**Line-following robot kit for schools**

**Who it is for**
A rental firm lends robot kits to schools for a few weeks at a time. Pupils build the robot, program it to follow a line, then take it apart. Kits are leaned on, knocked off course and returned with parts to replace.

**What it must do**
- Follow a 30 mm black line on a white indoor track at 0.15 m/s or more.
- Cross track joints up to 2 mm high.
- Carry 0.3 kg of pupils' own add-ons.
- Run for 1 hour on a charge.
- Serve beginners with a simple controller and older pupils with a Linux computer, a wired network and, later, a camera.

**What it must fit**
- Add-ons the firm already owns: M3 screws on a 10 mm square grid.
- The firm's crates: 300 x 220 x 150 mm inside, with the robot built.
- Mass: 1.2 kg at most.

**What it must survive**
- A hand leaning on top with 100 N.
- A 22 N knock on anything that sticks out.
- Daily handling by children: no edge may cut, and no finger should meet a turning wheel from above.

**Turnaround**
- Battery changed without tools, and charged in or out of the robot.
- A worn tyre, wheel or drive replaced with hand tools, without stripping the robot.

**Volume and price**
- 1,000 kits a year.
- 400 euros ex works, with tooling repaid within two years.

**Who makes it**
We assemble and test in house, with a small machine shop and printers. Regular suppliers offer castings, circuit boards, plastic and rubber moulding, sheet metal, extrusions and turned parts.

---

**What the track and the children ask for**

The track asks for little power. The children ask for more: 100 N from a leaning hand is about nine times the robot's own weight. So I size the structure for hands and the drive for grip.

For steering I compare four driven wheels with two driven wheels and a ball castor. Four wheels need four drives, and drives are the dearest parts after the electronics. At 400 euros, two must do. The axle sits at the rear, the castor 125 mm ahead of it, and the line sensors ahead of that. Below, y = 0 is the axle and negative y is forward.

**Two decks, and why they are steel**

Add-ons need a flat area of M3 holes on a 10 mm grid. A moulded chassis would give it, but needs a large tool, and its holes would wear under repeated building. Flat sheet needs no tool, and 1,000 sets a year suit a laser better than stamping dies.

Aluminium would be lighter, but soft grades need about 2 mm for the strength of 1 mm of S355 steel. The 1.2 kg limit leaves room for steel, so the cheaper sheet wins. Every sheet piece, the bent ones too, has its edges brushed or tumbled round as a flat blank and is powder coated last, because children handle them.

The upper deck is 150 mm wide and 200 mm long with its nose. The lower deck is 90 mm wide and stops 10 mm ahead of the axle. Four 40 mm posts join them. The hand case is 100 N midway between the posts. I take the 30 mm strip between the two large windows as a beam held at its ends, 70 mm long. At a row of three holes it carries 625 N·mm on 19.8 mm of 1 mm sheet, or 190 MPa against 355. The ends are not truly rigid, and hinged ones would make it 455 MPa. So their hold has to be worked out, the windows narrowed if need be, and the deck tested.

**Keeping the wheels upright**

With 72% of about 1.12 kg on the drive wheels, plus their share of the payload, they press on the floor with about 8.7 N. At a grip of 0.8 each wheel can use 3.5 N x 35 mm = 0.12 N·m. A bus servo gives 0.28 N·m steadily and 1.39 N·m at stall on 11.1 V. That is more than needed. A bare gearmotor would be cheaper, but needs its own driver and wiring. The servo has gears, driver and position sensor in one case on a three-wire bus, so the depot swaps one item. At 327 deg/s a 70 mm tyre runs at 0.20 m/s.

The wheel overhangs the servo. A hand on the board guard, 5 mm ahead of the axle, puts 96 N on the two wheels, 48 N each, 27 mm outside the servo's middle: 1.3 N·m. Hung from the upper deck alone, the servo would twist that thin sheet through two screws set 10 mm apart across the robot. So a bent foot also ties each servo to the lower deck, and the two decks take the moment as push and pull.

Above, a one-piece U-bracket would have to match the servo's 32 mm width after two bends. I use two lapped angles instead. The lower one carries clinch nuts and places the servo; the upper one slides on slots with 1.2 mm of travel until both legs touch. Slots in the lower deck let the wheels be set upright. These bent pieces are 1 mm DC01, which bends easily.

A turned aluminium adapter takes the servo's M2 pattern to four M3 screws on a 20 mm square. The wheel comes off without touching the small screws. Rims are injection moulded in ABS and tyres pressed in natural rubber: 2,000 a year of each justifies the moulds. The tyre is stretched over the rim, with no glue, so it can be changed.

Behind the axle a hand tips the robot back. Two 52 mm posts under the deck's rear edge stop it after about 5 degrees; they end 3 mm above the floor, clear of 2 mm joints. A hand on the very edge of the deck then turns the robot about these legs with 100 N x 7 mm = 0.70 N·m, and its weight holds it with 11 N x 69 mm = 0.76 N·m. Outside the legs it still tips, over one leg and one wheel: on the end of a fender's tail the hand turns it with about 100 N x 27 mm = 2.7 N·m, against 11 N x 80 mm = 0.88 N·m.

**The nose**

The lower deck's underside is 14 mm above the floor. A 12 mm castor ball fits below it; a 16 mm ball would need a hole through the deck. The castor is rated for 12 kg, or 118 N, because hand, a 1.2 kg robot and add-ons make 115 N. One for 8 kg would be overloaded by a hand from about 95 mm ahead of the axle forward.

Two optical pairs straddle the line 60 mm apart, 201 mm ahead of the axle and 6.4 mm above the floor. With a 30 mm line, each pair's centre starts 15 mm from the edge. Each pair has its own small board and threshold trimmer, so one can be replaced alone.

The boards hang under a forked carrier. If one outer leg, 3.5 mm wide, takes the whole 22 N knock at the board's front edge, 40 mm from its root, 2 mm sheet would see 377 MPa and bend; 2.5 mm sees 241. So the carrier is 2.5 mm S355.

A firm push on the sensors tips the nose onto the floor. The sensor screws therefore end in 10 mm nylon posts instead of nuts. These skids hang 3.4 mm above the floor, and when they land the optical pairs have come down 4.5 mm of their 6.4. With the drive wheels up on a 2 mm joint, the skids still clear the floor by 2.4 mm.

A hand near a front corner of the upper deck, 60 mm beside the middle and 130 mm ahead of the axle, tips the robot sideways onto one outer skid. That skid then bears about 71 N. If the 3.5 mm leg beside it takes it all, 71 N x 20 mm gives 390 MPa and bends it.

Fenders cover the tyres from above. Only 10 mm of each foot rests on the deck. Held there alone, a knock 56 mm behind that support would give about 330 MPa in 1.5 mm sheet if those 10 mm take it all; at the tail's end, 74 mm behind, about 430 MPa would bend it. I keep 1.5 mm, and a 26 mm post holds the top of each fender from the deck, 15 mm behind the axle. It can reach only the inner edge, clear of the tyre.

A 22 N knock on the tail's end now acts 23 mm behind this stay, on 19.8 mm of sheet: 68 MPa. On the outer edge, 25 mm beside the stay, it puts 550 N·mm into about 20 mm of the 1 mm deck, or 165 MPa. A 100 N hand there would make that 750 MPa and bend the deck.

**Power, boards and leads**

Eight watts for an hour asks for 8 Wh. A three-cell 1 Ah lithium polymer pack holds 11.1 Wh. On top it would take add-on space, so it slides from the rear into a felt-lined tray between the servos, near the axle where its weight helps grip. A strap draws it against a padded stop. Its balance socket faces the rear for charging in place.

The controller board and Linux module share one expansion board, on 20 mm spacers over a small shelf. Three screws hold it. A fourth spacer backs it where the network and bus plugs are pushed in. The memory card faces the rear, and the main switch cuts every rail.

A leaning hand would meet these boards first, and the shelf's front corners are unsupported. So a guard of 1 mm S355 covers the boards, higher than the bus lead. Its four 75 mm posts stand on the upper deck, close to the servos and the deck posts, and are aluminium to save weight. As a beam 100 mm long and 90 mm wide, the guard sees 167 MPa with 100 N in its middle. Right over a front post, the hand acts 7.25 mm outside the deck post's edge: 725 N·mm on about 20 mm of deck, or 218 MPa. Notches in the guard's sides let a screwdriver down to the drives' screws.

One bus chain runs from board to left servo, right servo, right sensor and left sensor. The first lead passes through a deck window. The battery lead rises through two grommets with 12 mm bores, which its 10.2 x 5.2 mm plug passes.

**Building it and taking it apart**

Clinch nuts are pressed in before the kit ships. Stays, guard posts, rear legs, fenders, tray and drives go on the upper deck; castor, carrier, sensors with their skids, and posts on the lower. The decks are joined, the feet set and tightened, then shelf, boards, wheels, the remaining plugs, guard and battery follow.

A drive slides out sideways after two screws above, two below and its bus plugs. The battery needs no tools: unplug, feed the plug down through the grommets, open the strap, slide.

**Check against the brief**

- Speed: met on paper, 0.20 m/s unloaded and 0.18 m/s at the limit of grip, against 0.15 m/s. Line following on a 30 mm line: to be tested.
- 2 mm joints: empty, the ball needs about 3.4 N of push and the tyres can give 6.3 N. With 0.3 kg on the middle of the free deck it needs 5.8 N against 7.0 N, which leaves 1.2 N to spare. Over the castor it needs 6.7 N against 6.3 N: missed. A 16 mm ball, in a hole through the deck, would need 5.3 N. To be tested.
- Payload, 0.3 kg: met for drive torque on the flat.
- Run time: 11.1 Wh / 8 W = 1.4 h, or 1.1 h using 80% of the charge. Met on paper by a new pack; the 8 W has to be measured, and a pack that has lost a tenth of its capacity replaced.
- Controller, Linux computer, wired network and camera socket: met.
- Add-on grid: met on both decks.
- Crate: met, at 245 x 190 mm and about 134 mm high over the guard's screws, in 300 x 220 x 150 mm.
- Mass: about 1.12 kg estimated, to be weighed.
- 100 N hand: missed on the fenders, whose stays would bend the deck when the hand is on the outer edge. Missed too near the upper deck's corners: at the rear the robot tips over one leg and one wheel, in front it tips onto one skid and would bend the carrier. Elsewhere to be tested: I estimate about 220 MPa in the upper deck with 100 N over one post of the board guard. The castor's load stays within its rating. On the deck's rear edge, between the legs, they hold the robot with little to spare: 0.76 against 0.70 N·m, on an estimated weight, doesn't show it. The legs' lower ends must reach further back.
- 22 N knock: met on paper by the carrier, at 241 MPa, and by the fenders and the deck under them, at 165 MPa. A knock on the end of a rear leg puts 22 N x 52 mm into about 20 mm of deck, or 343 MPa against 355: too close on a guessed width, so it needs the broad foot below. All to be tested, with the rims.
- Edges and fingers: the edges of all sheet pieces are rounded; tyres are covered from above. To be checked by hand.
- Battery, tyre and wheel: met. Drive: its screws are within reach; unplugging it beside the battery tray is to be tested.
- Price and tooling payback: not costed, so not shown: parts, labour and tooling over 2,000 kits have to be priced against 400 euros. Two drives, laser-cut steel and a bought castor serve it.

The weak spots stay open. Each wheel runs in the servo's plain plastic bush with no outer bearing; a hand over one wheel loads it with about 100 N x 27 mm = 2.7 N·m, which the servo's maker must confirm or an added bearing take. A freshly charged pack gives 12.6 V, a little over the servos' 12 V before the loss in the board's diode, which must drop 0.6 V even at idle. The tyre clears the deck edge by only 1.5 mm, so tolerances and tilt have to be summed.

These changes are not in the model below yet:
- A 16 mm castor ball, in a hole through the lower deck and also rated for 12 kg, replaces the 12 mm one.
- No kit ships without a broader foot under each fender stay. It must carry 100 N x 25 mm = 2.5 N·m from the stay to the servo bracket; its shape, thickness and screws have to be worked out, then tested with the hand on the fender's outer edge.
- Nor does one ship without legs near the upper deck's four corners, 70 mm beside the middle: the rear two move out and reach further back, and two more stand in front. A knock on one puts 22 N x 52 mm = 1.1 N·m into a corner of 1 mm deck, so each needs a broad foot. These have to be worked out, then tested with the hand on the corners and on the fenders' tails. On a tail's outer edge the hand would still tip the robot, with 100 N x 24 mm against 11 N x 90 mm, so each tail needs its own leg behind the tyre, close to that outer edge.
- Mass must be summed again with all of these, against 1.2 kg.

design.py (build123d, millimetres) builds the pieces and their assembly, and ends with product, the parts list, where each made piece names the folder of its shop programs. Its other words: bodies: what moves as one, the first standing still; joins: how the copies of a body hold; joints: a tree, each at 0 in the pose drawn; holds_by: the pair that keeps a setting, or hand, or load; rolls: how it runs on the floor; cables: drawn only; order: each copy with the way it comes from, and how far; show: about six seconds of the product at work; along: threaded on before the wire is fixed; in_place: wound, tied or threaded where it sits; carries: the load of its use; yearly: how many are made in a year; spec: the ratings, loads, sizes and flows of such a product; drives: what moves each axis; tools: tool points with their payload. Part 1 of 2:

FILE: design.py
"""Two-wheel line-following robot of a school kit. The axle runs along x, the nose points to -y."""
import math
from collections import Counter, namedtuple

from build123d import *


# Sheet and hole grid
STEEL = "structural steel S355"
SHEET = 1
STIFF_SHEET = 1.5
CARRIER_SHEET = 2.5
GRID = 10
M3_HOLE = 3.4
M25_HOLE = 2.7
M2_HOLE = 2.4
WAIST = 1.2  # of a dog-bone slot
CORNER_R = 5

# Heights
TYRE_D = 70
AXLE_Z = TYRE_D / 2
DECK_POST = 40
SHELF_POST = 15
GUARD_POST = 75
REAR_LEG = 52  # ends 3 mm above the floor
NOSE_SKID = 10
BOARD_SPACER = 20
DECK_THREAD = 8
SPACER_THREAD = 7
PCB = 1.6
UPPER_Z = AXLE_Z + DECK_POST / 2  # undersides
LOWER_Z = UPPER_Z - DECK_POST - SHEET
SHELF_Z = UPPER_Z + SHEET + SHELF_POST
GUARD_Z = UPPER_Z + SHEET + GUARD_POST
BOARD_Z = SHELF_Z + SHEET + BOARD_SPACER
CARRIER_Z = LOWER_Z + SHEET
SENSOR_Z = CARRIER_Z - PCB

# Decks
UPPER_W = 150
UPPER_REAR = 40
SHOULDER = -140  # front edge of both decks, beside their noses
UPPER_NOSE = -160
UPPER_SCOOP = (45, 20)  # where it leaves the shoulder, radius
WINDOW = (25, -90, 20, 40)  # x, y, width, length
LEAD_WINDOW = (50, -40, 10, 20)
WINDOW_R = 3
TRIPLE_SLOT = (10, -135)  # middle hole of the nose's three-hole slots
LOWER_W = 90
LOWER_REAR = -10
LOWER_NOSE = -150
LOWER_SCOOP = (47, 26)
LOWER_CORNER_R = 4
DECK_POSTS = [(x, y) for y in (-125, -55) for x in (-40, 40)]

# Shelf
SHELF = 90
SHELF_Y = -5
SHELF_SLOTS_X = (15, 35)
SHELF_TRIPLE_Y = -30
SHELF_SIDE_SLOT = (25, -10)
SHELF_SPARE_HOLES = [(-29, -37), (42, -36)]
SHELF_POSTS = [(0, -45), (-30, 25), (30, 25)]  # the rear two

# Board guard, which keeps a leaning hand off the boards, and the legs that stop the robot from tipping back
GUARD = (110, 90)
GUARD_Y = -15
GUARD_NOTCH = (10, 52)  # depth, length; a screwdriver reaches the bracket screws through it
GUARD_NOTCH_Y = -18
GUARD_POSTS = [(x, y) for y in (-55, 15) for x in (-50, 50)]
REAR_LEGS = [(-40, 35), (40, 35)]

# Fenders: lengths between the corners of the upper face
FENDER_X = 80
FENDER_W = 30
FENDER_FRONT = -60
FENDER_FOOT = 25
FENDER_RISE = 30
FENDER_TOP = 45
FENDER_TAIL = 25
FENDER_ANGLE = 60
FENDER_BEND_R = 2.5
FENDER_TOP_ROW = 15  # first row of holes, behind the top's front corner
FENDER_SCREWS = [(s * (FENDER_X - GRID), FENDER_FRONT + GRID / 2 + k * GRID) for s in (-1, 1) for k in (0, 1)]
FENDER_STAY = FENDER_RISE * math.sin(math.radians(FENDER_ANGLE))  # from the deck to the top's underside
FENDER_STAYS = [(s * (FENDER_X - GRID), 1.5 * GRID) for s in (-1, 1)]

# Sensor carrier
SENSOR_X = 30
SENSOR_Y = -185
CARRIER_W = 93
CARRIER_STEM_W = 28
CARRIER_BAR = (-159, -165)
CARRIER_GAP = 26  # between the two frames
CARRIER_WINDOW_W = 26
CARRIER_MOUTH_W = 13
CARRIER_EAR = 6.4
CARRIER_R = 1.5
CARRIER_SCREWS = [(s * GRID, SHOULDER - GRID / 2) for s in (-1, 1)]

# Bus servo, AX-12 pattern; x runs along its case, z along its output
SERVO_X = 56
SERVO_HEAD = 11.5
SERVO_BODY = 35
SERVO_TAIL = 38.5
SERVO_W = 25
SERVO_FLANGE_W = 32
SERVO_T = 32  # over the flanges
SERVO_FLANGE_T = 2
SERVO_BOSS = (19.6, 2)  # width, height
SERVO_HOLES_X = (4, 12, 20, 28)
SERVO_HOLES_Y = 13.5
SERVO_SCREWS_X = SERVO_HOLES_X[1::2]
SERVO_PORT = (17, 5)
HORN_D = 22
HORN_Z = 21
HORN_PCD = 16
HORN_THREAD = 4
OUTPUT_D = 8

# Servo brackets: two angles a servo, one lying on the other
BRACKET_STEEL = "steel DC01"
BRACKET_BEND_R = 1
BRACKET_LAP = 11  # how far each reaches past the servo's middle
BRACKET_SLIDE = 1.2  # takes up the tolerance of the two bends
BRACKET_SPAN = (-35, 10)  # in y
BRACKET_DROP = 9.7
BRACKET_HORN_R = 12.2
BRACKET_SCREWS = [(50, -25), (60, 5)]
CLINCH_HOLE = 4.2

# Servo feet: they tie the servos' lower flanges to the lower deck, so that the two decks carry the axle as a box
FOOT_Y = -sum(SERVO_SCREWS_X) / 2
FOOT_W = 23  # in y
FOOT_REACH = 15  # from the servo's face
FOOT_H = 9.7
FOOT_NUTS = [(GRID, s * GRID / 2) for s in (-1, 1)]

# Wheel; z runs outward from its middle plane
WHEEL_X = 83
WHEEL_TURN = {-1: 216, 1: 10}
TYRE_W = 13
TYRE_WALL = 2.8
TYRE_STRETCH = 1.5
TYRE_SHOULDER = 0.8
TREAD_COUNT = 44
TREAD_DEPTH = 1.3
TREAD_GROOVE = 2
TREAD_ZIGZAG = 2.6
TREAD_RING = (2.2, 1)  # the two grooves that run round: off the middle, width
RIM_D = 51
RIM_W = 11
RIM_WALL = 1.8
RIDGE_D = 53.4  # lies between the tyre's beads
HUB_D = 23
HUB_H = 4
HUB_HEX = 12
HUB_GROOVE = (8.2, 9.9, 2.3)  # cored from behind: radii, depth
LUG_W = 7.4
WHEEL_BOLT_R = GRID * math.sqrt(2)  # a 20 mm square
SPOKES = 3
SPOKE_ROOT = (10, 3.6, 2.6)  # radius, half width, height
SPOKE_TIP = (24, 8.2, 5)
SPOKE_WALL = 1.8
DRAFT = 1
BLEND = 0.5  # of the moulding's inside corners

# Hub adapter
ADAPTER_D = 35
ADAPTER_T = 7
ADAPTER_BORE = 6.5
ADAPTER_RECESS = (HORN_D + 0.2, 1)
ADAPTER_SPIGOT = (HUB_HEX - 0.2, 1.5)
ADAPTER_HOLE = 2.2
ADAPTER_COUNTERBORE = (4.1, 3)
ADAPTER_CHAMFER = 0.3

# Castor, for a smooth indoor track with steps of 2 mm at most
CASTOR_Y = -125
CASTOR_BALL = 12
CASTOR_PITCH = 40
CASTOR_FLANGE = 0.8
CASTOR_CUP = 24

# Battery: it slides into its tray from the rear, and a strap round both draws it against a padded stop
VOLTS = 11.1
BATTERY = (36, 68, 18)
BATTERY_Y = -8
BATTERY_PAD = (32, 52, 2)  # under the deck
BATTERY_PLAY = 0.5  # below that pad
STOP_PAD = (28, 12, 3)
STOP_SQUEEZE = 1
STRAP_W = 10
STRAP_T = 1
TRAY_W = 39  # inside
LINING_T = 1  # felt, on the tray's floor and walls
LINING_H = 12
LINING_L = 60  # it covers the rear edge too
TRAY_DEPTH = BATTERY_PAD[2] + BATTERY_PLAY + BATTERY[2] + LINING_T
BATTERY_Z = UPPER_Z - TRAY_DEPTH + LINING_T
TRAY_FLOOR = (BATTERY_Y - BATTERY[1] / 2, 16)  # in y; the pack stands out behind, for the fingers
TRAY_FLANGE = (-21, 30)  # in y
TRAY_FLANGE_X = 35
TRAY_STEP = 8  # below the deck, where the walls step from the floor's length to the flanges'
TRAY_STOP = (30, 16.5)  # width, height over the floor
TRAY_R = 2
TRAY_NUTS = [(s * 3 * GRID, -1.5 * GRID) for s in (-1, 1)]  # the rear shelf posts hold its other end
BALANCE = (10.8, 4.25, 5)  # the mouth of a JST XH socket, 4 ways
BALANCE_X = 10
BATTERY_TERMINALS = 3.7  # lead and balance socket, below the pack's top
BATTERY_LEAD_RISE = 40  # degrees, as it leaves the sleeve

# The battery's lead rises through deck and shelf, in grommets that its plug passes behind the seated pack
GROMMET_Y = 29
GROMMET_HOLE = 16
GROMMET_BORE = 12
GROMMET_FLANGE = (18.5, 2)

# Connectors. Each stands on z = 0 and, but for the two jacks, about the middle of its pins, which run along x.
PITCH = 2.54
PIN = 0.64
GRIP = 0.03  # by which a contact or a header's bar is tighter than its pin
TAIL = 3
STRIP_H = 8.5
FOOT = 1.9  # of a surface-mount pin, turned outward
PIN_OUT = 6
STACK_TAIL = 6
SPOX_PITCH = 2.5  # Molex SPOX 5267, 5268 and 5264
SPOX_W = 4.9
SPOX_H = 6
SPOX_DEPTH = 5
SPOX_PIN = 0.7
PLUG_W = 3.4
PLUG_H = 8
PH_PITCH = 2  # JST PH, side entry
PH = (9.9, 6, 4.8)
PH_BACK = 0.25
PH_PIN = 0.5
XT30 = (10.2, 5.2)  # Amass XT30PW-M and XT30U-F
XT30_PITCH = 5
XT30_BODY = (4.1, 9)  # from its pins, length
XT30_NOSE = 6
XT30_GRIP = 6
XT30_SLEEVE = (3.4, 3.5)  # over each solder cup
XT30_PIN = 2
XT30_LEG = 1.6
XT30_TABS = [(s * 5.5, 10) for s in (-1, 1)]
RJ45 = (16, 21.3, 13.5)  # Hanrun HR911105A
RJ45_FRONT = -10.8
RJ45_PINS = [((k - 3.5) * PITCH / 2, 6.35 + k % 2 * PITCH) for k in range(8)]
RJ45_LAMPS = [(x, -4.9) for x in (-6.625, -4.085, 4.085, 6.625)]
RJ45_TABS = [(s * 15.49 / 2, 3.05) for s in (-1, 1)]
RJ45_PEGS = [(s * 11.43 / 2, 0) for s in (-1, 1)]
RJ9 = (11.2, 12, 14.5)  # 4P4C, with the pins and pegs of Evercom 5301
RJ9_ROW = -2.3  # the row nearer the mouth
RJ9_PEGS = [(s * 3.75, RJ9_ROW + 6.35) for s in (-1, 1)]
PEG = (3, 2.4)  # of both jacks
TOGGLE = (9, 9, 6.4)
TOGGLE_BUSH = (5.6, 4.5)
TOGGLE_THROW = 12
TRIMMER = (7, 6.8, 4.6)
TRIMMER_TURN = 270
REFLEX = (10.2, 5.8, 7)
REFLEX_PEGS = [(0, s * 1.9) for s in (-1, 1)]


def pin_grid(count, rows=1, pitch=PITCH):
    return [((n - (count - 1) / 2) * pitch, (k - (rows - 1) / 2) * pitch) for n in range(count) for k in range(rows)]


Pattern = namedtuple("Pattern", "pins drill pegs peg_d", defaults=((), 0))  # drill: one for all pins, or one for each
PATTERNS = {
    "Controller strip": Pattern(pin_grid(20), 1),
    "Port strip": Pattern(pin_grid(8, 2), 1),
    "Stacking strip": Pattern(pin_grid(12, 2), 1),
    "Six-pin header": Pattern(pin_grid(3, 2), 0),  # surface mount
    "Three-pin header": Pattern(pin_grid(3), 1),
    "Five-pin header": Pattern(pin_grid(5), 1),
    "Bus socket": Pattern(pin_grid(3, 1, SPOX_PITCH), 0.9),
    "Four-way socket": Pattern(pin_grid(4, 1, SPOX_PITCH), 0.9),
    "Battery socket": Pattern(pin_grid(2, 1, XT30_PITCH) + XT30_TABS, [1.9] * 2 + [1] * 2),
    "Camera socket": Pattern(pin_grid(4, 1, PH_PITCH)[::-1], 0.8),  # JST S4B-PH-K: contact 1 is on the left, seen into the mouth
    "Network jack": Pattern(RJ45_PINS + RJ45_LAMPS + RJ45_TABS, [0.9] * 8 + [1.05] * 4 + [1.65] * 2, RJ45_PEGS, 3.25),
    "Modular jack": Pattern([((1.5 - k) * PITCH / 2, RJ9_ROW - k % 2 * PITCH) for k in range(4)], 0.9, RJ9_PEGS, 3.25),
    "Switch case": Pattern(pin_grid(3, 1, 3), 1.2),
    "Trimmer": Pattern([(-PITCH, 0), (0, PITCH), (PITCH, 0)], 0.9),
    "Reflex sensor": Pattern([(-2.75, 1.27), (-2.75, -1.27), (2.75, -1.27), (2.75, 1.27)], 0.9, REFLEX_PEGS, 2.5),
}

# Expansion board, about its own middle
BOARD = (85, 57)
BOARD_Y = -6.5
BOARD_R = 1
BOARD_SCREWS = [(-39, -25.3), (38.5, 19.8), (-22.5, 22)]  # the rear two
BOARD_REST = (22, -23.6)  # the spacer that backs the network jack and the bus socket
CONTROLLER_X = -28.75
CONTROLLER_ROWS = 9 * PITCH
CONTROLLER_PINS_Y = 3
STACK_X = 7.5
STACK_ROWS = 14 * PITCH
Part = namedtuple("Part", "piece x y angle under", defaults=(0, False))
BOARD_PARTS = {
    "J1": Part("Battery socket", -32.2, 13.4, under=True),
    "J2": Part("Bus socket", 11, -25),
    "J3": Part("Bus socket", 11, 25),
    "J4": Part("Controller strip", CONTROLLER_X - CONTROLLER_ROWS / 2, CONTROLLER_PINS_Y, 90),
    "J5": Part("Controller strip", CONTROLLER_X + CONTROLLER_ROWS / 2, CONTROLLER_PINS_Y, 90),
    "J6": Part("Port strip", -5, -25),
    "J7": Part("Port strip", -5, 25),
    "J8": Part("Stacking strip", STACK_X, -STACK_ROWS / 2),
    "J9": Part("Stacking strip", STACK_X, STACK_ROWS / 2),
    "J10": Part("Six-pin header", 20.4, -24.4),
    "J11": Part("Six-pin header", 20.4, 24.4),
    "J12": Part("Four-way socket", 33, 14.2),
    "J13": Part("Four-way socket", 34.5, -5.5),
    "J14": Part("Three-pin header", 32.5, 8.3),
    "J15": Part("Network jack", 33, -18.2, under=True),
    "J16": Part("Camera socket", 30.5, 26, under=True),
    "SW1": Part("Switch case", CONTROLLER_X, -23),
}

# Microcontroller board and computer module
CONTROLLER = (27, 67)
CONTROLLER_Y = 1
CONTROLLER_HOLES = (19, 61)
CONTROLLER_Z = BOARD_Z + PCB + STRIP_H + PITCH
COMPUTER = (40, 55, 1.2)  # its rear end, with the card slot, stands out behind the expansion board
COMPUTER_X = 3.5
COMPUTER_Y = 7
COMPUTER_GAP = 2.5
CARD = (11, 15, 0.8)  # microSD
CARD_X = 10
CARD_OUT = 2.5

# Sensor board, about the middle of its two screws
SENSOR = (26, 40)
SENSOR_R = 3
SENSOR_HOLE = 3.2
SENSOR_SCREWS = [(-GRID, 0), (GRID, 0)]
SENSOR_PARTS = {
    "J1": Part("Bus socket", -9.5, 10.5, 90),
    "J2": Part("Bus socket", 9.5, 10.5, 90),
    "J3": Part("Modular jack", 0, 12.2),
    "J4": Part("Five-pin header", 0, 4.6),
    "RV1": Part("Trimmer", 0, -9.2),
    "D2": Part("Reflex sensor", 0, -15.8, under=True),
}
WIRE_D = 1.6  # AWG 22
BATTERY_WIRE_D = 1.8  # AWG 20, silicone

UP = (Align.CENTER, Align.CENTER, Align.MIN)
DOWN = (Align.CENTER, Align.CENTER, Align.MAX)
SIDES = (-1, 1)


# Sheet pieces

def dog_bone(holes=2):
    """Holes at the grid's pitch along y, joined by hollow waists."""
    r = M3_HOLE / 2
    flank_r = ((GRID / 2) ** 2 + (WAIST / 2) ** 2 - r ** 2) / (2 * r - WAIST)
    share = r / (r + flank_r)  # where a flank touches its hole
    touch_x, touch_y = (flank_r + WAIST / 2) * share, GRID / 2 * (1 - share)
    waists = [(0, (k - (holes - 2) / 2) * GRID) for k in range(holes - 1)]
    with BuildSketch() as slot:
        with Locations(*waists):
            Rectangle(2 * touch_x, 2 * touch_y)
            with GridLocations(2 * flank_r + WAIST, 0, 2, 1):
                Circle(flank_r, mode=Mode.SUBTRACT)
        with GridLocations(0, GRID, 1, holes):
            Circle(r)
    return slot.sketch


def deck_outline(width, rear, nose, scoop, corner_r):
    """A plate with a nose that two hollow arcs lead out to."""
    scoop_x, scoop_r = scoop
    with BuildSketch() as outline:
        with Locations((0, (rear + nose) / 2)):
            Rectangle(width, rear - nose)
        for side in SIDES:
            with Locations((side * scoop_x, SHOULDER - scoop_r)):
                Circle(scoop_r, mode=Mode.SUBTRACT)
            with Locations((side * (scoop_x + width / 2), SHOULDER - scoop_r)):
                Rectangle(width, 2 * scoop_r, mode=Mode.SUBTRACT)
        fillet([v for v in outline.vertices() if abs(abs(v.X) - width / 2) < 0.01 or abs(v.Y - nose) < 0.01], corner_r)
    return outline.sketch


def perforate(points, phase):
    """Pairs grid points into dog-bones, staggered from column to column; a point left over is a plain hole."""
    slots = [(x, y - GRID / 2) for x, y in sorted(points) if (x + y + phase) // GRID % 2 and (x, y - GRID) in points]
    taken = {(x, y + end * GRID / 2) for x, y in slots for end in SIDES}
    return slots, sorted(points - taken)


def deck_points(width, rear, nose):
    """The grid over a deck, with five columns on its nose."""
    columns = range(-(width - GRID) // 2, width // 2, GRID)
    return {(x, y) for x in columns for y in range(rear - GRID // 2, nose, -GRID) if y > SHOULDER or abs(x) <= 2 * GRID}


def make_upper_deck():
    points = deck_points(UPPER_W, UPPER_REAR, UPPER_NOSE)
    for cx, cy, w, l in (WINDOW, LEAD_WINDOW, (0, GROMMET_Y, 3 * GRID, 2 * GRID), (*TRIPLE_SLOT, GRID, 3 * GRID)):
        points = {(x, y) for x, y in points if abs(abs(x) - cx) > w / 2 or abs(y - cy) > l / 2}
    slots, holes = perforate(points, 0)
    outline, slot, triple = deck_outline(UPPER_W, UPPER_REAR, UPPER_NOSE, UPPER_SCOOP, CORNER_R), dog_bone(), dog_bone(3)
    with BuildPart() as deck:
        with BuildSketch():
            add(outline)
            with Locations(*slots):
                add(slot, mode=Mode.SUBTRACT)
            with Locations(*[(s * TRIPLE_SLOT[0], TRIPLE_SLOT[1]) for s in SIDES]):
                add(triple, mode=Mode.SUBTRACT)
            with Locations(*holes):
                Circle(M3_HOLE / 2, mode=Mode.SUBTRACT)
            for x, y, w, l in (WINDOW, LEAD_WINDOW):
                with Locations((-x, y), (x, y)):
                    RectangleRounded(w, l, WINDOW_R, mode=Mode.SUBTRACT)
            with Locations((0, GROMMET_Y)):
                Circle(GROMMET_HOLE / 2, mode=Mode.SUBTRACT)
        extrude(amount=SHEET)
    return deck.part


FOOT_PLACES = [(s * (SERVO_X - SERVO_T / 2 - x), FOOT_Y + y) for s in SIDES for x, y in FOOT_NUTS]


def make_lower_deck():
    slots, holes = perforate(deck_points(LOWER_W, LOWER_REAR, LOWER_NOSE) - set(FOOT_PLACES), GRID)
    outline, slot, setting = deck_outline(LOWER_W, LOWER_REAR, LOWER_NOSE, LOWER_SCOOP, LOWER_CORNER_R), dog_bone(), setting_slot()
    with BuildPart() as deck:
        with BuildSketch():
            add(outline)
            with Locations(*slots):
                add(slot, mode=Mode.SUBTRACT)
            with Locations(*holes):
                Circle(M3_HOLE / 2, mode=Mode.SUBTRACT)
            with Locations(*FOOT_PLACES):  # the wheels are set upright on these
                add(setting, mode=Mode.SUBTRACT)
        extrude(amount=SHEET)
    return deck.part


def make_shelf():
    slot, triple = dog_bone(), dog_bone(3)
    edge_rows = [SHELF_Y + s * (SHELF - GRID) / 2 for s in SIDES]
    with BuildPart() as shelf:
        with BuildSketch():
            with Locations((0, SHELF_Y)):
                RectangleRounded(SHELF, SHELF, CORNER_R)
            with Locations(*[(s * x, y) for s in SIDES for x in SHELF_SLOTS_X for y in edge_rows]):
                add(slot, rotation=90, mode=Mode.SUBTRACT)
            with Locations((0, SHELF_TRIPLE_Y)):
                add(triple, rotation=90, mode=Mode.SUBTRACT)
            with Locations(*[(s * SHELF_SIDE_SLOT[0], SHELF_SIDE_SLOT[1]) for s in SIDES]):
                add(slot, mode=Mode.SUBTRACT)
            with Locations(*SHELF_POSTS):
                Circle(M3_HOLE / 2, mode=Mode.SUBTRACT)
            with Locations(*SHELF_SPARE_HOLES, *[(x, BOARD_Y + y) for x, y in (*BOARD_SCREWS, BOARD_REST)]):
                Circle((M25_HOLE + 0.2) / 2, mode=Mode.SUBTRACT)
            with Locations((0, GROMMET_Y)):
                Circle(GROMMET_HOLE / 2, mode=Mode.SUBTRACT)
        extrude(amount=SHEET)
    return shelf.part


def make_board_guard():
    (width, length), (notch_w, notch_l) = GUARD, GUARD_NOTCH
    with BuildPart() as guard:
        with BuildSketch() as plate:
            with Locations((0, GUARD_Y)):
                Rectangle(width, length)
            with Locations(*[(s * width / 2, GUARD_NOTCH_Y) for s in SIDES]):
                Rectangle(2 * notch_w, notch_l, mode=Mode.SUBTRACT)
            fillet(plate.vertices(), LOWER_CORNER_R)
            with Locations(*GUARD_POSTS):
                Circle(M3_HOLE / 2, mode=Mode.SUBTRACT)
        extrude(amount=SHEET)
    return guard.part


def make_sensor_carrier():
    bar_rear, bar_front = CARRIER_BAR
    front, ear_rear = SENSOR_Y - CARRIER_EAR / 2, SENSOR_Y + CARRIER_EAR / 2
    with BuildPart() as carrier:
        with BuildSketch() as plate:
            with BuildLine():
                half = Polyline(
                    (0, SHOULDER), (CARRIER_STEM_W / 2, SHOULDER), (CARRIER_STEM_W / 2, bar_rear), (CARRIER_W / 2, bar_rear), (CARRIER_W / 2, front),
                    (SENSOR_X + CARRIER_MOUTH_W / 2, front), (SENSOR_X + CARRIER_MOUTH_W / 2, ear_rear), (SENSOR_X + CARRIER_WINDOW_W / 2, ear_rear),
                    (SENSOR_X + CARRIER_WINDOW_W / 2, bar_front), (SENSOR_X - CARRIER_WINDOW_W / 2, bar_front), (SENSOR_X - CARRIER_WINDOW_W / 2, ear_rear),
                    (SENSOR_X - CARRIER_MOUTH_W / 2, ear_rear), (SENSOR_X - CARRIER_MOUTH_W / 2, front), (GRID - CARRIER_EAR / 2, front),
                    (GRID - CARRIER_EAR / 2, ear_rear), (CARRIER_GAP / 2, ear_rear), (CARRIER_GAP / 2, bar_front), (0, bar_front))
                mirror(half, Plane.YZ)
            make_face()
            ear_ends = [v for v in plate.vertices() if v.Y < ear_rear + 0.01 and min(abs(abs(v.X) - x) for x in (GRID - CARRIER_EAR / 2, SENSOR_X - CARRIER_MOUTH_W / 2, SENSOR_X + CARRIER_MOUTH_W / 2)) < 0.01]
            corners = [v for v in plate.vertices() if abs(v.X) > 0.01 and v not in ear_ends]
            fillet(ear_ends, CARRIER_EAR / 2 - 0.2)
            fillet([v for v in plate.vertices() if any(v.distance_to(c) < 0.01 for c in corners)], CARRIER_R)
            with Locations(*CARRIER_SCREWS, *[(k * GRID, CARRIER_SCREWS[0][1] - GRID) for k in (-1, 0, 1)]):
                Circle(M3_HOLE / 2, mode=Mode.SUBTRACT)
            with Locations(*[(s * x, SENSOR_Y) for s in SIDES for x in (GRID, SENSOR_X - GRID, SENSOR_X + GRID)]):
                Circle(M3_HOLE / 2, mode=Mode.SUBTRACT)
        extrude(amount=CARRIER_SHEET)
    return carrier.part


FENDER_FOOT_SLOTS = [(k * GRID, GRID) for k in (-1, 0, 1)]  # from the foot's front edge
FENDER_TOP_SLOTS = [(k * GRID, FENDER_TOP_ROW + GRID / 2 + abs(k) * GRID) for k in (-1, 0, 1)]  # from the top's front corner
FENDER_TOP_HOLES = [(k * GRID, FENDER_TOP_ROW + (0 if k else 2 * GRID)) for k in (-1, 0, 1)]


def make_fender():
    """Its origin lies under the middle of the foot's front edge."""
    slope = Vector(math.cos(math.radians(FENDER_ANGLE)), math.sin(math.radians(FENDER_ANGLE)))
    fall = Vector(slope.X, -slope.Y)
    knee = Vector(FENDER_FOOT, STIFF_SHEET)
    brow = knee + slope * FENDER_RISE
    crest = brow + Vector(FENDER_TOP, 0)
    upper = [Vector(0, STIFF_SHEET), knee, brow, crest, crest + fall * FENDER_TAIL]
    mitre = STIFF_SHEET * math.tan(math.radians(FENDER_ANGLE / 2))
    lower = [p + Vector(d) for p, d in zip(upper, [(0, -STIFF_SHEET), (mitre, -STIFF_SHEET), (mitre, -STIFF_SHEET), (-mitre, -STIFF_SHEET), (-STIFF_SHEET * slope.Y, -STIFF_SHEET * slope.X)])]
    slot = dog_bone()
    with BuildPart() as fender:
        with BuildSketch(Plane.YZ) as profile:
            Polygon(*lower, *upper[::-1], align=None)
            for radius, corners in ((FENDER_BEND_R, (upper[1], lower[2], lower[3])), (FENDER_BEND_R + STIFF_SHEET, (lower[1], upper[2], upper[3]))):
                fillet([profile.vertices().sort_by_distance(c)[0] for c in corners], radius)
        extrude(amount=FENDER_W / 2, both=True)
        across = fender.edges().filter_by(GeomType.LINE).filter_by(lambda e: abs(e.length - STIFF_SHEET) < 0.01)
        fillet(across, CORNER_R)
        with BuildSketch():
            with Locations(*FENDER_FOOT_SLOTS):
                add(slot)
        extrude(amount=STIFF_SHEET, mode=Mode.SUBTRACT)
        with BuildSketch(Plane((0, brow.X, brow.Y))):
            with Locations(*FENDER_TOP_SLOTS):
                add(slot)
            with Locations(*FENDER_TOP_HOLES):
                Circle(M3_HOLE / 2)
        extrude(amount=-STIFF_SHEET, mode=Mode.SUBTRACT)
    return fender.part


BRACKET_W = SERVO_T + 2 * SHEET
BRACKET_NUTS = [(s * (x - SERVO_X), y) for s in SIDES for x, y in BRACKET_SCREWS]  # two for the left side, two for the right


def servo_angle(side, top, holes):
    """An angle whose leg lies on one face of the servo; the origin is on the deck's underside, over the axle."""
    front, rear = BRACKET_SPAN
    axle_z, back, face = AXLE_Z - UPPER_Z, side * BRACKET_W / 2, side * SERVO_T / 2
    with BuildPart() as angle:
        with BuildSketch(Plane.XZ.offset(-rear)) as section:
            corners = [(-side * BRACKET_LAP, top), (back, top), (back, -BRACKET_DROP), (face, -BRACKET_DROP), (face, top - SHEET), (-side * BRACKET_LAP, top - SHEET)]
            Polygon(*corners[::-side], align=None)
            for corner, radius in ((corners[1], BRACKET_BEND_R + SHEET), (corners[4], BRACKET_BEND_R)):
                fillet(section.vertices().sort_by_distance(corner)[0], radius)
        extrude(amount=rear - front)
        fillet(angle.edges().filter_by(GeomType.LINE).filter_by(lambda e: abs(e.length - SHEET) < 0.01), 2 * SHEET)
        with BuildSketch(Plane.YZ):
            with Locations((0, axle_z)):
                Circle(BRACKET_HORN_R)
            with Locations(*[(-x, axle_z + SERVO_HOLES_Y) for x in SERVO_SCREWS_X]):
                Circle(M2_HOLE / 2)
        extrude(amount=BRACKET_W, both=True, mode=Mode.SUBTRACT)
        with BuildSketch(Plane.XY.offset(top)):
            with Locations(*BRACKET_NUTS):
                add(holes)
        extrude(amount=-SHEET, mode=Mode.SUBTRACT)
    return angle.part


def clinch_hole():
    with BuildSketch() as hole:
        Circle(CLINCH_HOLE / 2)
    return hole.sketch


def setting_slot():
    with BuildSketch() as slot:
        SlotCenterToCenter(BRACKET_SLIDE, M3_HOLE)
    return slot.sketch


def make_servo_bracket():
    """The lower angle, which carries the nuts and places the servo"""
    return servo_angle(1, -SHEET, clinch_hole())


def make_sliding_bracket():
    """The upper angle, which finds its place on its slots and is clamped between deck and lower angle"""
    return servo_angle(-1, 0, setting_slot())


def angle_section(reach, height):
    """A bent strip about its outer corner, with its legs along +x and +y."""
    with BuildSketch() as section:
        Polygon((0, 0), (reach, 0), (reach, SHEET), (SHEET, SHEET), (SHEET, height), (0, height), align=None)
        for corner, radius in (((0, 0), BRACKET_BEND_R + SHEET), ((SHEET, SHEET), BRACKET_BEND_R)):
            fillet(section.vertices().sort_by_distance(corner)[0], radius)
    return section.sketch


FOOT_HOLES = [(-x - FOOT_Y, AXLE_Z - SERVO_HOLES_Y - CARRIER_Z) for x in SERVO_SCREWS_X]  # y, z


def make_servo_foot():
    """It stands on the lower deck, with its back at x = 0 on the servo's inner face"""
    section = angle_section(FOOT_REACH, FOOT_H)
    with BuildPart() as foot:
        with BuildSketch(Plane.XZ):
            add(section)
        extrude(amount=FOOT_W / 2, both=True)
        fillet(foot.edges().filter_by(GeomType.LINE).filter_by(lambda e: abs(e.length - SHEET) < 0.01), 2 * SHEET)
        with BuildSketch(Plane.YZ):
            with Locations(*FOOT_HOLES):
                Circle(M2_HOLE / 2)
        extrude(amount=SHEET, mode=Mode.SUBTRACT)
        with BuildSketch():
            with Locations(*FOOT_NUTS):
                Circle(CLINCH_HOLE / 2)
        extrude(amount=SHEET, mode=Mode.SUBTRACT)
    return foot.part


TRAY_FRONT = TRAY_FLOOR[0] - STOP_PAD[2] + STOP_SQUEEZE - SHEET  # outer face of the stop
TRAY_HOLES = SHELF_POSTS[1:]


def make_battery_tray():
    """A hat section with a stop bent up from its floor; z = 0 is the deck's underside"""
    (front, rear), (flange_front, flange_rear), (stop_w, stop_h) = TRAY_FLOOR, TRAY_FLANGE, TRAY_STOP
    inner, outer, bottom = TRAY_W / 2, TRAY_W / 2 + SHEET, -TRAY_DEPTH - SHEET
    stop = angle_section(front - TRAY_FRONT, stop_h + SHEET)
    with BuildPart() as tray:
        with BuildSketch(Plane.XZ.offset(-flange_rear)) as section:
            corners = [(0, bottom), (outer, bottom), (outer, -SHEET), (TRAY_FLANGE_X, -SHEET), (TRAY_FLANGE_X, 0), (inner, 0), (inner, -TRAY_DEPTH), (0, -TRAY_DEPTH)]
            Polygon(*corners, align=None)
            for radius, bends in ((BRACKET_BEND_R + SHEET, (1, 5)), (BRACKET_BEND_R, (2, 6))):
                fillet([section.vertices().sort_by_distance(corners[k])[0] for k in bends], radius)
            mirror(about=Plane.YZ)
        extrude(amount=flange_rear - front)
        with BuildSketch(Plane.YZ) as side:
            Polygon((front, bottom), (rear, bottom), (rear, -TRAY_STEP), (flange_rear, -TRAY_STEP), (flange_rear, 0), (flange_front, 0), (flange_front, -TRAY_STEP), (front, -TRAY_STEP), align=None)
            fillet(side.vertices().group_by(Axis.Y)[1], TRAY_R)
        extrude(amount=TRAY_FLANGE_X, both=True, mode=Mode.INTERSECT)
        fillet(tray.edges().filter_by(Axis.Z).filter_by(lambda e: abs(e.center().X) > TRAY_FLANGE_X - 0.01), TRAY_R)
        with BuildSketch(Plane.YZ):
            with Locations((TRAY_FRONT, bottom)):
                add(stop)
        extrude(amount=stop_w / 2, both=True)
        fillet(tray.edges().filter_by(Axis.Y).filter_by(lambda e: e.center().Y < front and e.center().Z > -TRAY_STEP), TRAY_R)
        with BuildSketch():
            with Locations(*TRAY_NUTS):
                Circle(CLINCH_HOLE / 2)
            with Locations(*TRAY_HOLES):
                Circle(M3_HOLE / 2)
        extrude(amount=-SHEET, mode=Mode.SUBTRACT)
    return tray.part


# Wheel

def spoke_pockets():
    """What the mould's core takes out of the back of hub and spokes"""
    (r0, w0, h0), (r1, w1, h1) = SPOKE_ROOT, SPOKE_TIP
    inner, outer = WHEEL_BOLT_R + LUG_W / 2 + 0.6, RIM_D / 2 - RIM_WALL - 1.4
    half = lambda r: w0 + (w1 - w0) * (r - r0) / (r1 - r0) - SPOKE_WALL
    depth = h0 + (h1 - h0) * (inner - r0) / (r1 - r0) - SPOKE_WALL
    with BuildPart() as pockets:
        with BuildSketch():
            with PolarLocations(0, SPOKES):
                Polygon((inner, -half(inner)), (outer, -half(outer)), (outer, half(outer)), (inner, half(inner)), align=None)
        extrude(amount=depth, taper=DRAFT)
        groove_in, groove_out, groove_h = HUB_GROOVE
        lean = groove_h * math.tan(math.radians(DRAFT))
        with BuildSketch(Plane.XZ):
            Polygon((groove_in, 0), (groove_out, 0), (groove_out - lean, groove_h), (groove_in + lean, groove_h), align=None)
        revolve(axis=Axis.Z)
        fillet([e for e in pockets.edges() if e.center().Z > 0.1], BLEND)
    return pockets.part


def make_rim():
    (r0, w0, h0), (r1, w1, h1) = SPOKE_ROOT, SPOKE_TIP
    seat, bore, ridge, half = RIM_D / 2, RIM_D / 2 - RIM_WALL, RIDGE_D / 2, RIM_W / 2
    ridge_half = TYRE_W / 2 - TYRE_WALL
    lean = math.tan(math.radians(DRAFT))
    pockets = spoke_pockets()
    with BuildSketch() as windows:  # between spokes that flare toward the felloe
        Circle(bore + 0.1)
        Circle(r0 - 1, mode=Mode.SUBTRACT)
        with PolarLocations(0, SPOKES):
            Polygon((r0 - 2, -w0 + 0.6), (r1 + 1, -w1 - 0.3), (r1 + 1, w1 + 0.3), (r0 - 2, w0 - 0.6), align=None, mode=Mode.SUBTRACT)
        fillet(windows.vertices(), 3 * BLEND)
    with BuildPart() as rim:
        with BuildSketch():
            Circle(r1 + 1)
            add(windows.sketch, mode=Mode.SUBTRACT)
        extrude(amount=h1, taper=DRAFT)
        with BuildSketch(Plane.XZ):  # dished toward the hub
            Polygon((r0, 0), (r1, 0), (r1, h1), (r0, h0), align=None)
        revolve(axis=Axis.Z, mode=Mode.INTERSECT)
        with BuildSketch(Plane.XZ):  # felloe, drafted both ways from its middle
            side = [(ridge - ridge_half * lean, ridge_half), (seat, ridge_half), (seat - (half - ridge_half) * lean, half), (bore + half * lean, half)]
            Polygon((ridge, 0), *side, (bore, 0), *[(r, -z) for r, z in side[::-1]], align=None)
        revolve(axis=Axis.Z)
        with BuildSketch() as hub:  # with lugs for the four screws
            Circle(HUB_D / 2)
            for turn in (0, 90):
                SlotCenterToCenter(2 * WHEEL_BOLT_R, LUG_W, rotation=turn)
            fillet([v for v in hub.vertices() if abs(math.hypot(v.X, v.Y) - HUB_D / 2) < 0.01], 2 * BLEND)
        extrude(amount=HUB_H, taper=DRAFT)
        with BuildSketch(Plane.XY.offset(HUB_H)):
            RegularPolygon(HUB_HEX / 2 + HUB_H * lean, 6, major_radius=False)
        extrude(amount=-HUB_H, taper=DRAFT, mode=Mode.SUBTRACT)
        with PolarLocations(WHEEL_BOLT_R, 4):
            Cone(M3_HOLE / 2 - HUB_H * lean, M3_HOLE / 2, HUB_H, align=UP, mode=Mode.SUBTRACT)
        add(pockets, mode=Mode.SUBTRACT)
    return rim.part


def make_tyre():
    """A hollow tyre with a zigzag block tread, drawn a little smaller than its rim."""
    outer, bead, half = TYRE_D / 2, (RIM_D - TYRE_STRETCH) / 2, TYRE_W / 2
    ring_z, ring_w = TREAD_RING
    zigzag = [((-1) ** k * TREAD_ZIGZAG / 2, z) for k, z in enumerate((-half - 0.2, -ring_z, ring_z, half + 0.2))]
    with BuildPart() as groove:
        with BuildSketch(Plane.YZ.offset(outer - TREAD_DEPTH)):
            Polygon(*[(y + TREAD_GROOVE / 2, z) for y, z in zigzag], *[(y - TREAD_GROOVE / 2, z) for y, z in zigzag[::-1]], align=None)
        extrude(amount=2 * TREAD_DEPTH)
    with BuildPart() as tyre:
        with BuildSketch(Plane.XZ) as section:
            with Locations((bead, 0)):
                Rectangle(outer - bead, TYRE_W, align=(Align.MIN, Align.CENTER))
                chamfer(section.vertices().group_by(Axis.X)[-1], TYRE_SHOULDER)
                RectangleRounded(2 * (outer - bead - TYRE_WALL), TYRE_W - 2 * TYRE_WALL, 1, mode=Mode.SUBTRACT)  # hollow
            with Locations((outer, -ring_z), (outer, ring_z)):
                Rectangle(1.6 * TREAD_DEPTH, ring_w, mode=Mode.SUBTRACT)
        revolve(axis=Axis.Z)
        with PolarLocations(0, TREAD_COUNT):
            add(groove.part, mode=Mode.SUBTRACT)
    return tyre.part


def polar(radius, start=0):
    return [(radius * math.cos(math.radians(start + 90 * k)), radius * math.sin(math.radians(start + 90 * k))) for k in range(4)]


WHEEL_BOLTS = polar(WHEEL_BOLT_R)
HORN_BOLTS = polar(HORN_PCD / 2, 45)


def make_hub_adapter():
    """Goes from the horn's four M2 to the wheel's four M3; the rim sits on z = 0"""
    (recess_d, recess_h), (spigot_d, spigot_h), (sink_d, sink_h) = ADAPTER_RECESS, ADAPTER_SPIGOT, ADAPTER_COUNTERBORE
    with BuildPart() as adapter:
        Cylinder(ADAPTER_D / 2, ADAPTER_T, align=DOWN)
        Cylinder(spigot_d / 2, spigot_h, align=UP)
        with Locations((0, 0, -ADAPTER_T)):
            Cylinder(recess_d / 2, recess_h, align=UP, mode=Mode.SUBTRACT)
        levels = adapter.edges().filter_by(GeomType.CIRCLE).group_by(Axis.Z)
        chamfer([*levels[0], levels[2].sort_by(SortBy.RADIUS)[-1], *levels[3]], ADAPTER_CHAMFER)
        Hole(ADAPTER_BORE / 2)
        with Locations(*HORN_BOLTS):
            CounterBoreHole(ADAPTER_HOLE / 2, sink_d / 2, sink_h)
        with Locations(*WHEEL_BOLTS):
            Hole(1.5)  # M3
    return adapter.part


# Circuit boards

def pin_drills(piece):
    pins, drill = PATTERNS[piece][:2]
    return drill if isinstance(drill, list) else [drill] * len(pins)


def board_holes(parts):
    """x, y and diameter of the holes for the parts' pins and pegs."""
    holes = []
    for part in parts.values():
        pins, _, pegs, peg_d = PATTERNS[part.piece]
        holes += [(*on_board(part, *pin), d) for pin, d in zip(pins, pin_drills(part.piece)) if d]
        holes += [(*on_board(part, *peg), peg_d) for peg in pegs]
    return holes


def on_board(part, x, y):
    point = (seat(part) * Pos(x, y)).position
    return point.X, point.Y


def seat(part):
    """Where a part stands, in its board's coordinates."""
    return Pos(part.x, part.y, 0 if part.under else PCB) * Rot(0, 0, part.angle) * Rot(0, 180 * part.under, 0)


def bare_board(size, corner_r, screws, screw_hole, parts):
    holes = board_holes(parts) + [(x, y, screw_hole) for x, y in screws]
    with BuildPart() as board:
        with BuildSketch():
            RectangleRounded(*size, corner_r)
            for diameter in sorted({d for _, _, d in holes}):
                with Locations(*[(x, y) for x, y, d in holes if d == diameter]):
                    Circle(diameter / 2, mode=Mode.SUBTRACT)
        extrude(amount=PCB)
    return board.part


def make_expansion_board():
    return bare_board(BOARD, BOARD_R, BOARD_SCREWS, M25_HOLE, BOARD_PARTS)


def make_sensor_board():
    return bare_board(SENSOR, SENSOR_R, SENSOR_SCREWS, SENSOR_HOLE, SENSOR_PARTS)


# Bought: screws, nuts and posts

def make_pan_screw(d, length):
    head_d, head_h = {2: (4, 1.6), 3: (5.6, 2.4)}[d]
    with BuildPart() as screw:
        Cylinder(head_d / 2, head_h, align=UP)
        fillet(screw.edges().sort_by(Axis.Z)[-1], 0.55 * head_h)
        Cylinder(d / 2, length, align=DOWN)
        chamfer(screw.edges().sort_by(Axis.Z)[0], 0.12 * d)
        with BuildSketch(Plane.XY.offset(head_h)):
            Rectangle(d, d / 4)
            Rectangle(d / 4, d)
        extrude(amount=-0.6 * head_h, mode=Mode.SUBTRACT)
    return screw.part


def make_button_screw(length):
    """ISO 7380, M2.5."""
    with BuildPart() as screw:
        with BuildSketch(Plane.XZ):
            with BuildLine():
                Polyline((1, 1.4), (0, 1.4), (0, -length), (0.95, -length), (1.25, 0.3 - length), (1.25, 0), (2.35, 0), (2.35, 0.2))
                RadiusArc((2.35, 0.2), (1, 1.4), -3)
            make_face()
        revolve(axis=Axis.Z)
        with BuildSketch(Plane.XY.offset(1.4)):
            RegularPolygon(0.75, 6, major_radius=False)
        extrude(amount=-1, mode=Mode.SUBTRACT)
    return screw.part


def make_cap_screw(d, length):
    head_d, key = {2: (3.8, 1.5), 3: (5.5, 2.5)}[d]
    with BuildPart() as screw:
        Cylinder(head_d / 2, d, align=UP)
        Cylinder(d / 2, length, align=DOWN)
        ends = screw.edges().filter_by(GeomType.CIRCLE).sort_by(Axis.Z)
        chamfer([ends[0], ends[-1]], 0.1 * d)
        with BuildSketch(Plane.XY.offset(d)):
            RegularPolygon(key / 2, 6, major_radius=False)
        extrude(amount=-0.55 * d, mode=Mode.SUBTRACT)
    return screw.part


def make_nut(d, flats, height, collar=0):
    """A nut, or a lock nut with its collar."""
    with BuildPart() as nut:
        Cylinder(0.59 * flats, height, align=UP)
        chamfer(nut.edges().filter_by(GeomType.CIRCLE), 0.08 * flats)
        with BuildSketch():
            RegularPolygon(flats / 2, 6, major_radius=False)
        extrude(amount=height, mode=Mode.INTERSECT)
        if collar:
            with Locations((0, 0, height)):
                Cone(0.47 * flats, 0.4 * flats, collar, align=UP)
        Hole(d / 2)
    return nut.part


def make_post(d, flats, length, depth):
    """A hexagon standoff with a thread of that depth in each end."""
    with BuildPart() as post:
        Cylinder(0.59 * flats, length, align=UP)
        chamfer(post.edges().filter_by(GeomType.CIRCLE), 0.08 * flats)
        with BuildSketch():
            RegularPolygon(flats / 2, 6, major_radius=False, rotation=30)
        extrude(amount=length, mode=Mode.INTERSECT)
        with Locations((0, 0, 0), (0, 0, length - depth)):
            Cylinder(d / 2, depth, align=UP, mode=Mode.SUBTRACT)
    return post.part


def make_clinch_nut():
    with BuildPart() as nut:
        Cylinder(6.3 / 2, 1.5, align=UP)
        Cylinder(CLINCH_HOLE / 2, 0.9, align=DOWN)
        Hole(1.5)
    return nut.part


# Bought: plugs, sockets and headers

def spox_length(ways):
    return (ways - 1) * SPOX_PITCH + SPOX_W


def plug_outline(ways, play=0):
    """The plug's section, with the two ribs that key it."""
    length = spox_length(ways) - 1.4 + play
    with BuildSketch() as outline:
        Rectangle(length, PLUG_W - 0.4 + play)
        with Locations(*[(s * (length - 1 - play) / 2, 0.5) for s in SIDES]):
            Rectangle(1 + play, PLUG_W - 0.4 + play)
    return outline.sketch


def plug_room(ways):
    """The room in a socket round its pins, from the floor up."""
    outline = plug_outline(ways, 0.1)
    with BuildPart() as room:
        extrude(outline, SPOX_DEPTH)
        with Locations(*pin_grid(ways, 1, SPOX_PITCH)):
            Cylinder(SPOX_PIN / 2, SPOX_DEPTH - 1, align=UP, mode=Mode.SUBTRACT)
    return room.part


def make_plug(ways):
    outline = plug_outline(ways)
    with BuildPart() as plug:
        extrude(outline, PLUG_H - 1)
        with Locations((0, 0.25, PLUG_H)):
            Box(spox_length(ways), PLUG_W + 0.5, 1, align=DOWN)  # finger grip
        with Locations(*pin_grid(ways, 1, SPOX_PITCH)):
            Cylinder(SPOX_PIN / 2, SPOX_DEPTH - 0.5, align=UP, mode=Mode.SUBTRACT)
            with Locations((0, 0, PLUG_H)):
                Cylinder(WIRE_D / 2 + 0.1, 2, align=DOWN, mode=Mode.SUBTRACT)
    return plug.part


SOCKET_FLOOR = Pos(0, 0, SPOX_H - SPOX_DEPTH)


def make_socket(ways):
    room = plug_room(ways)
    with BuildPart() as socket:
        Box(spox_length(ways), SPOX_W, SPOX_H, align=UP)
        with Locations(SOCKET_FLOOR):
            add(room, mode=Mode.SUBTRACT)
        with Locations(*pin_grid(ways, 1, SPOX_PITCH)):
            Cylinder(SPOX_PIN / 2, TAIL, align=DOWN)
    return socket.part


def make_camera_socket():
    """It lies with its mouth toward +y. No bus plug mates with its four pins at 2 mm."""
    w, l, h = PH
    pins = PATTERNS["Camera socket"].pins
    with BuildPart() as socket:
        with Locations(Pos(0, PH_BACK, h / 2) * Rot(-90, 0, 0)):
            Box(w, h, l, align=UP)
            with Locations((0, 0, 1)):
                Box(w - 1.2, h - 1.4, l, align=UP, mode=Mode.SUBTRACT)
                with Locations((0, -h / 2, 1)):
                    Box(w / 2, h / 2, l, align=UP, mode=Mode.SUBTRACT)  # keyway
                with Locations(*pins):
                    Box(PH_PIN, PH_PIN, l - 2.5, align=UP)
        with Locations(*[(x, y + PH_BACK / 2, h / 2) for x, y in pins]):
            Box(PH_PIN, PH_PIN, h / 2 + TAIL, align=DOWN)
    return socket.part


XT30_MOUTH = Pos(0, sum(XT30_BODY), XT30[1] / 2) * Rot(-90, 0, 0)  # z points out of it, along +y


def xt30_outline(inset=0):
    """Bevelled on the minus side, which keys it."""
    with BuildSketch() as outline:
        Rectangle(XT30[0] - 2 * inset, XT30[1] - 2 * inset)
        chamfer(outline.vertices().group_by(Axis.X)[-1], 1.2)
    return outline.sketch


def make_battery_socket():
    """XT30PW-M, anchored by two soldered tabs"""
    (back, length), axis = XT30_BODY, XT30[1] / 2
    body, room, poles = xt30_outline(), xt30_outline(0.7), pin_grid(2, 1, XT30_PITCH)
    with BuildPart() as socket:
        for outline, depth, mode in ((body, length, Mode.ADD), (room, XT30_NOSE + 0.2, Mode.SUBTRACT)):
            with BuildSketch(Plane(XT30_MOUTH)):
                add(outline)
            extrude(amount=-depth, mode=mode)
        with Locations(XT30_MOUTH * Pos(0, 0, -1)):
            with Locations(*poles):
                Cylinder(XT30_PIN / 2, back + length, align=DOWN)
        with Locations(*[(x, y, axis) for x, y in poles]):
            Cylinder(XT30_LEG / 2, axis + TAIL, align=DOWN)
        with Locations(*[(x, y, axis + 1) for x, y in XT30_TABS]):
            Box(0.4, 0.7, axis + 1 + TAIL, align=DOWN)
            Box(1, 2, 2, align=DOWN)
    return socket.part


def make_battery_plug():
    """XT30U-F; z = 0 is the socket's mouth"""
    grip, nose = xt30_outline(), xt30_outline(0.75)
    with BuildPart() as plug:
        extrude(grip, XT30_GRIP)
        extrude(nose, -XT30_NOSE)
        with Locations(*[(s * XT30[0] / 2, 0, XT30_GRIP * k / 4) for s in SIDES for k in (1, 2, 3)]):
            Box(0.6, XT30[1], 0.7, mode=Mode.SUBTRACT)  # finger grooves
        with Locations(*pin_grid(2, 1, XT30_PITCH)):
            Cylinder(XT30_PIN / 2, XT30_NOSE, align=DOWN, mode=Mode.SUBTRACT)
            with Locations((0, 0, XT30_GRIP)):
                Cylinder(XT30_SLEEVE[0] / 2, XT30_SLEEVE[1], align=UP)
    return plug.part


def pin_block(pins):
    """Length and width of the plastic round a field of header pins."""
    return [max(p[k] for p in pins) * 2 + PITCH for k in (0, 1)]


def make_strip(name, tail=TAIL):
    pins = PATTERNS[name].pins
    with BuildPart() as strip:
        Box(*pin_block(pins), STRIP_H, align=UP)
        with Locations(*pins):
            Box(PIN, PIN, tail, align=DOWN)
            with Locations((0, 0, STRIP_H)):
                Box(1.2, 1.2, 1.2, align=DOWN, mode=Mode.SUBTRACT)
                Box(PIN - GRIP, PIN - GRIP, PIN_OUT + 0.5, align=DOWN, mode=Mode.SUBTRACT)  # between the contact springs
    return strip.part


def make_header_bar(name):
    pins, drill = PATTERNS[name][:2]
    with BuildPart() as bar:
        with BuildSketch(Plane.XY.offset(0 if drill else PIN)):
            Rectangle(*pin_block(pins))
            with Locations(*pins):
                Rectangle(PIN - GRIP, PIN - GRIP, mode=Mode.SUBTRACT)
        extrude(amount=PITCH)
    return bar.part


def make_header_pin(tail):
    """With a tail through the board, or else with a foot along y."""
    with BuildPart() as pin:
        with Locations((0, 0, -tail)):
            Box(PIN, PIN, tail + PITCH + PIN_OUT, align=UP)
        chamfer(pin.edges().group_by(Axis.Z)[-1], 0.15)
        if not tail:
            Box(PIN, FOOT, PIN, align=(Align.CENTER, Align.MIN, Align.MIN))
    return pin.part


def jack_mouth(width, height, depth):
    """The room for a modular plug, from z = 0 up, along y about the origin; its latch lies below."""
    with BuildPart() as mouth:
        Box(width, depth, height, align=UP)
        Box(6.2, depth, 1.5, align=DOWN)
        Box(4, depth, 3, align=DOWN)
    return mouth.part


def make_network_jack():
    """The RJ45's shield, with its pins."""
    w, l, h = RJ45
    with BuildPart() as shield:
        with Locations((0, RJ45_FRONT + l / 2, 0)):
            Box(w, l, h, align=UP)
        with Locations((0, RJ45_FRONT + l / 2 - 0.5, 1)):
            Box(w - 2.4, l - 1, h - 2.2, align=UP, mode=Mode.SUBTRACT)
        with Locations(*RJ45_PINS, *RJ45_LAMPS):
            Cylinder(SPOX_PIN / 2, TAIL, align=DOWN)
        with Locations(*RJ45_TABS):
            Box(0.25, 1.3, TAIL, align=DOWN)
    return shield.part


def make_network_insert():
    w, l, h = RJ45
    mouth = jack_mouth(11.9, 7, 15)  # 8P8C
    with BuildPart() as insert:
        with Locations((0, RJ45_FRONT + l / 2 - 0.5, 1)):
            Box(w - 2.4, l - 1, h - 2.2, align=UP)
        with Locations((0, RJ45_FRONT + 7.5, 4.6)):
            add(mouth, mode=Mode.SUBTRACT)
        with Locations(*[(x, RJ45_FRONT + 6, 11.6) for x, _ in pin_grid(8, 1, 1.02)]):
            Box(0.45, 9, 0.8, align=DOWN)  # contact wires
        with Locations(*[(s * 5, RJ45_FRONT, 2.8) for s in SIDES]):
            Box(2.6, 0.6, 2, mode=Mode.SUBTRACT)  # lamp windows
        with Locations(*RJ45_PEGS):
            Cylinder(PEG[0] / 2, PEG[1], align=DOWN)
    return insert.part


def make_modular_jack():
    w, l, h = RJ9
    mouth = jack_mouth(7.8, 6.8, 10)  # 4P4C, open to the rear
    with BuildPart() as jack:
        Box(w, l, h, align=UP)
        chamfer(jack.edges().filter_by(Axis.X).group_by(Axis.Z)[-1].sort_by(Axis.Y)[0], 0.6)
        with Locations((0, l / 2 - 5, 5.5)):
            add(mouth, mode=Mode.SUBTRACT)
        with Locations(*PATTERNS["Modular jack"].pins):
            Cylinder(SPOX_PIN / 2, TAIL, align=DOWN)
        with Locations(*RJ9_PEGS):
            Cylinder(PEG[0] / 2, PEG[1], align=DOWN)
    return jack.part


# Bought: switch, trimmer and optical pair

TOGGLE_PIVOT = Vector(0, -TOGGLE[1] / 2 - TOGGLE_BUSH[1] + 2, TOGGLE[2] / 2)


def make_switch_case():
    with BuildPart() as case:
        Box(*TOGGLE, align=UP)
        with Locations(*PATTERNS["Switch case"].pins):
            Box(0.9, 0.6, TAIL, align=DOWN)
    return case.part


def make_switch_bush():
    d, length = TOGGLE_BUSH
    with BuildPart() as bush:
        with BuildSketch(Plane.XZ.offset(TOGGLE[1] / 2)):
            with Locations((0, TOGGLE_PIVOT.Z)):
                Circle(d / 2)
        extrude(amount=length)
        with Locations(TOGGLE_PIVOT):
            Sphere(2.05, mode=Mode.SUBTRACT)
            with Locations((0, -1.5, 0)):
                Cylinder(1.7, 3, rotation=(90, 0, 0), mode=Mode.SUBTRACT)
    return bush.part


def make_switch_lever():
    """About its pivot, pointing to -y."""
    with BuildPart() as lever:
        Sphere(2)
        with Locations(Rot(90, 0, 0)):
            Cone(0.85, 1.3, 9, align=UP)
            with Locations((0, 0, 9)):
                Sphere(1.5)
    return lever.part

def make_trimmer():
    with BuildPart() as trimmer:
        Box(*TRIMMER, align=UP)
        fillet(trimmer.edges().filter_by(Axis.Z), 0.4)
        with Locations((0, 0, TRIMMER[2])):
            Cylinder(1.55, 2, align=DOWN, mode=Mode.SUBTRACT)
        with Locations(*PATTERNS["Trimmer"].pins):
            Cylinder(SPOX_PIN / 2, TAIL, align=DOWN)
    return trimmer.part


def make_trimmer_rotor():
    with BuildPart() as rotor:
        with Locations((0, 0, TRIMMER[2])):
            Cylinder(1.5, 2, align=DOWN)
            Box(2.4, 0.5, 0.8, align=DOWN, mode=Mode.SUBTRACT)
            Box(0.5, 2.4, 0.8, align=DOWN, mode=Mode.SUBTRACT)
    return rotor.part


def make_reflex_sensor():
    """TCRT5000: an infrared diode and a phototransistor with a wall between them"""
    l, w, h = REFLEX
    with BuildPart() as sensor:
        Box(l, w, h - 2, align=UP)
        Box(1.2, w, h, align=UP)
        with Locations((-2.75, 0, h - 2), (2.75, 0, h - 2)):
            Sphere(1.5)
        with Locations(*PATTERNS["Reflex sensor"].pins):
            Cylinder(SPOX_PIN / 2, TAIL, align=DOWN)
        with Locations(*REFLEX_PEGS):
            Cylinder(1, PCB + 0.8, align=DOWN)
    return sensor.part


# Bought: microcontroller board. Its origin lies under the middle of its board.

CONTROLLER_PINS = [(s * CONTROLLER_ROWS / 2, y + CONTROLLER_PINS_Y - CONTROLLER_Y) for s in SIDES for y, _ in pin_grid(20)]
CONTROLLER_HEADERS = [(-7.6, 13, 4), (-7.6, 2.2, 4), (7.6, 3.4, 5)]  # x, y, pins
CONTROLLER_SOCKETS = [(s * 7.4, y, 3.6, 9.4) for s in SIDES for y in (-8.4, -18.4)] + [(0, 11, 10, 4.6), (0, 16.8, 7, 3.8), (0, -23.6, 10.4, 3.8)]  # x, y, width, length
CONTROLLER_CHIPS = [(5, 25, 2.8, 4.6, 2), (2, 1.5, 2.9, 1.6, 1.1), (-3.2, -1.5, 1.6, 2.9, 1.1), (-3.4, -14, 1.6, 2, 1), (-7, 21, 1.6, 1.6, 1), (-4, 27, 1.2, 2, 0.8), (-2.5, 3.5, 3.2, 1.6, 1.6)]
CONTROLLER_PASSIVES = [(x, y) for x in (-5.4, -3.2, -1, 1.2) for y in (22, 24)] + [(x, -3.8) for x in (-1, 1.2, 3.4)] + [(x, 6.6) for x in (-3.2, -1, 1.2, 3.4)] + [(7.6, y) for y in (13, 15, 17, 19)]
CONTROLLER_CANS = [(-0.6, -9.6), (0.6, -16.8)]
CONTROLLER_SLIDE = (0.6, -29.6, 11.6, 5.6, 4.2)
CONTROLLER_USB = (0, 31.6, 7.6, 5.6, 2.6)


def make_controller_board():
    with BuildPart() as board:
        with BuildSketch():
            RectangleRounded(*CONTROLLER, 2)
            with GridLocations(*CONTROLLER_HOLES, 2, 2):
                Circle(1.7, mode=Mode.SUBTRACT)
            with Locations(*CONTROLLER_PINS):
                Rectangle(PIN, PIN, mode=Mode.SUBTRACT)
        extrude(amount=PCB)
    return board.part


def make_controller_sockets():
    with BuildPart() as sockets:
        for x, y, w, l in CONTROLLER_SOCKETS:
            with Locations((x, y, PCB)):
                Box(w, l, SPOX_H, align=UP)
                with Locations((0, 0, 1)):
                    Box(w - 1.2, l - 1.2, SPOX_H, align=UP, mode=Mode.SUBTRACT)
                    with GridLocations(2, 2, int(w // 2.5), int(l // 2.5)):
                        Box(0.5, 0.5, 4, align=UP)
    return sockets.part
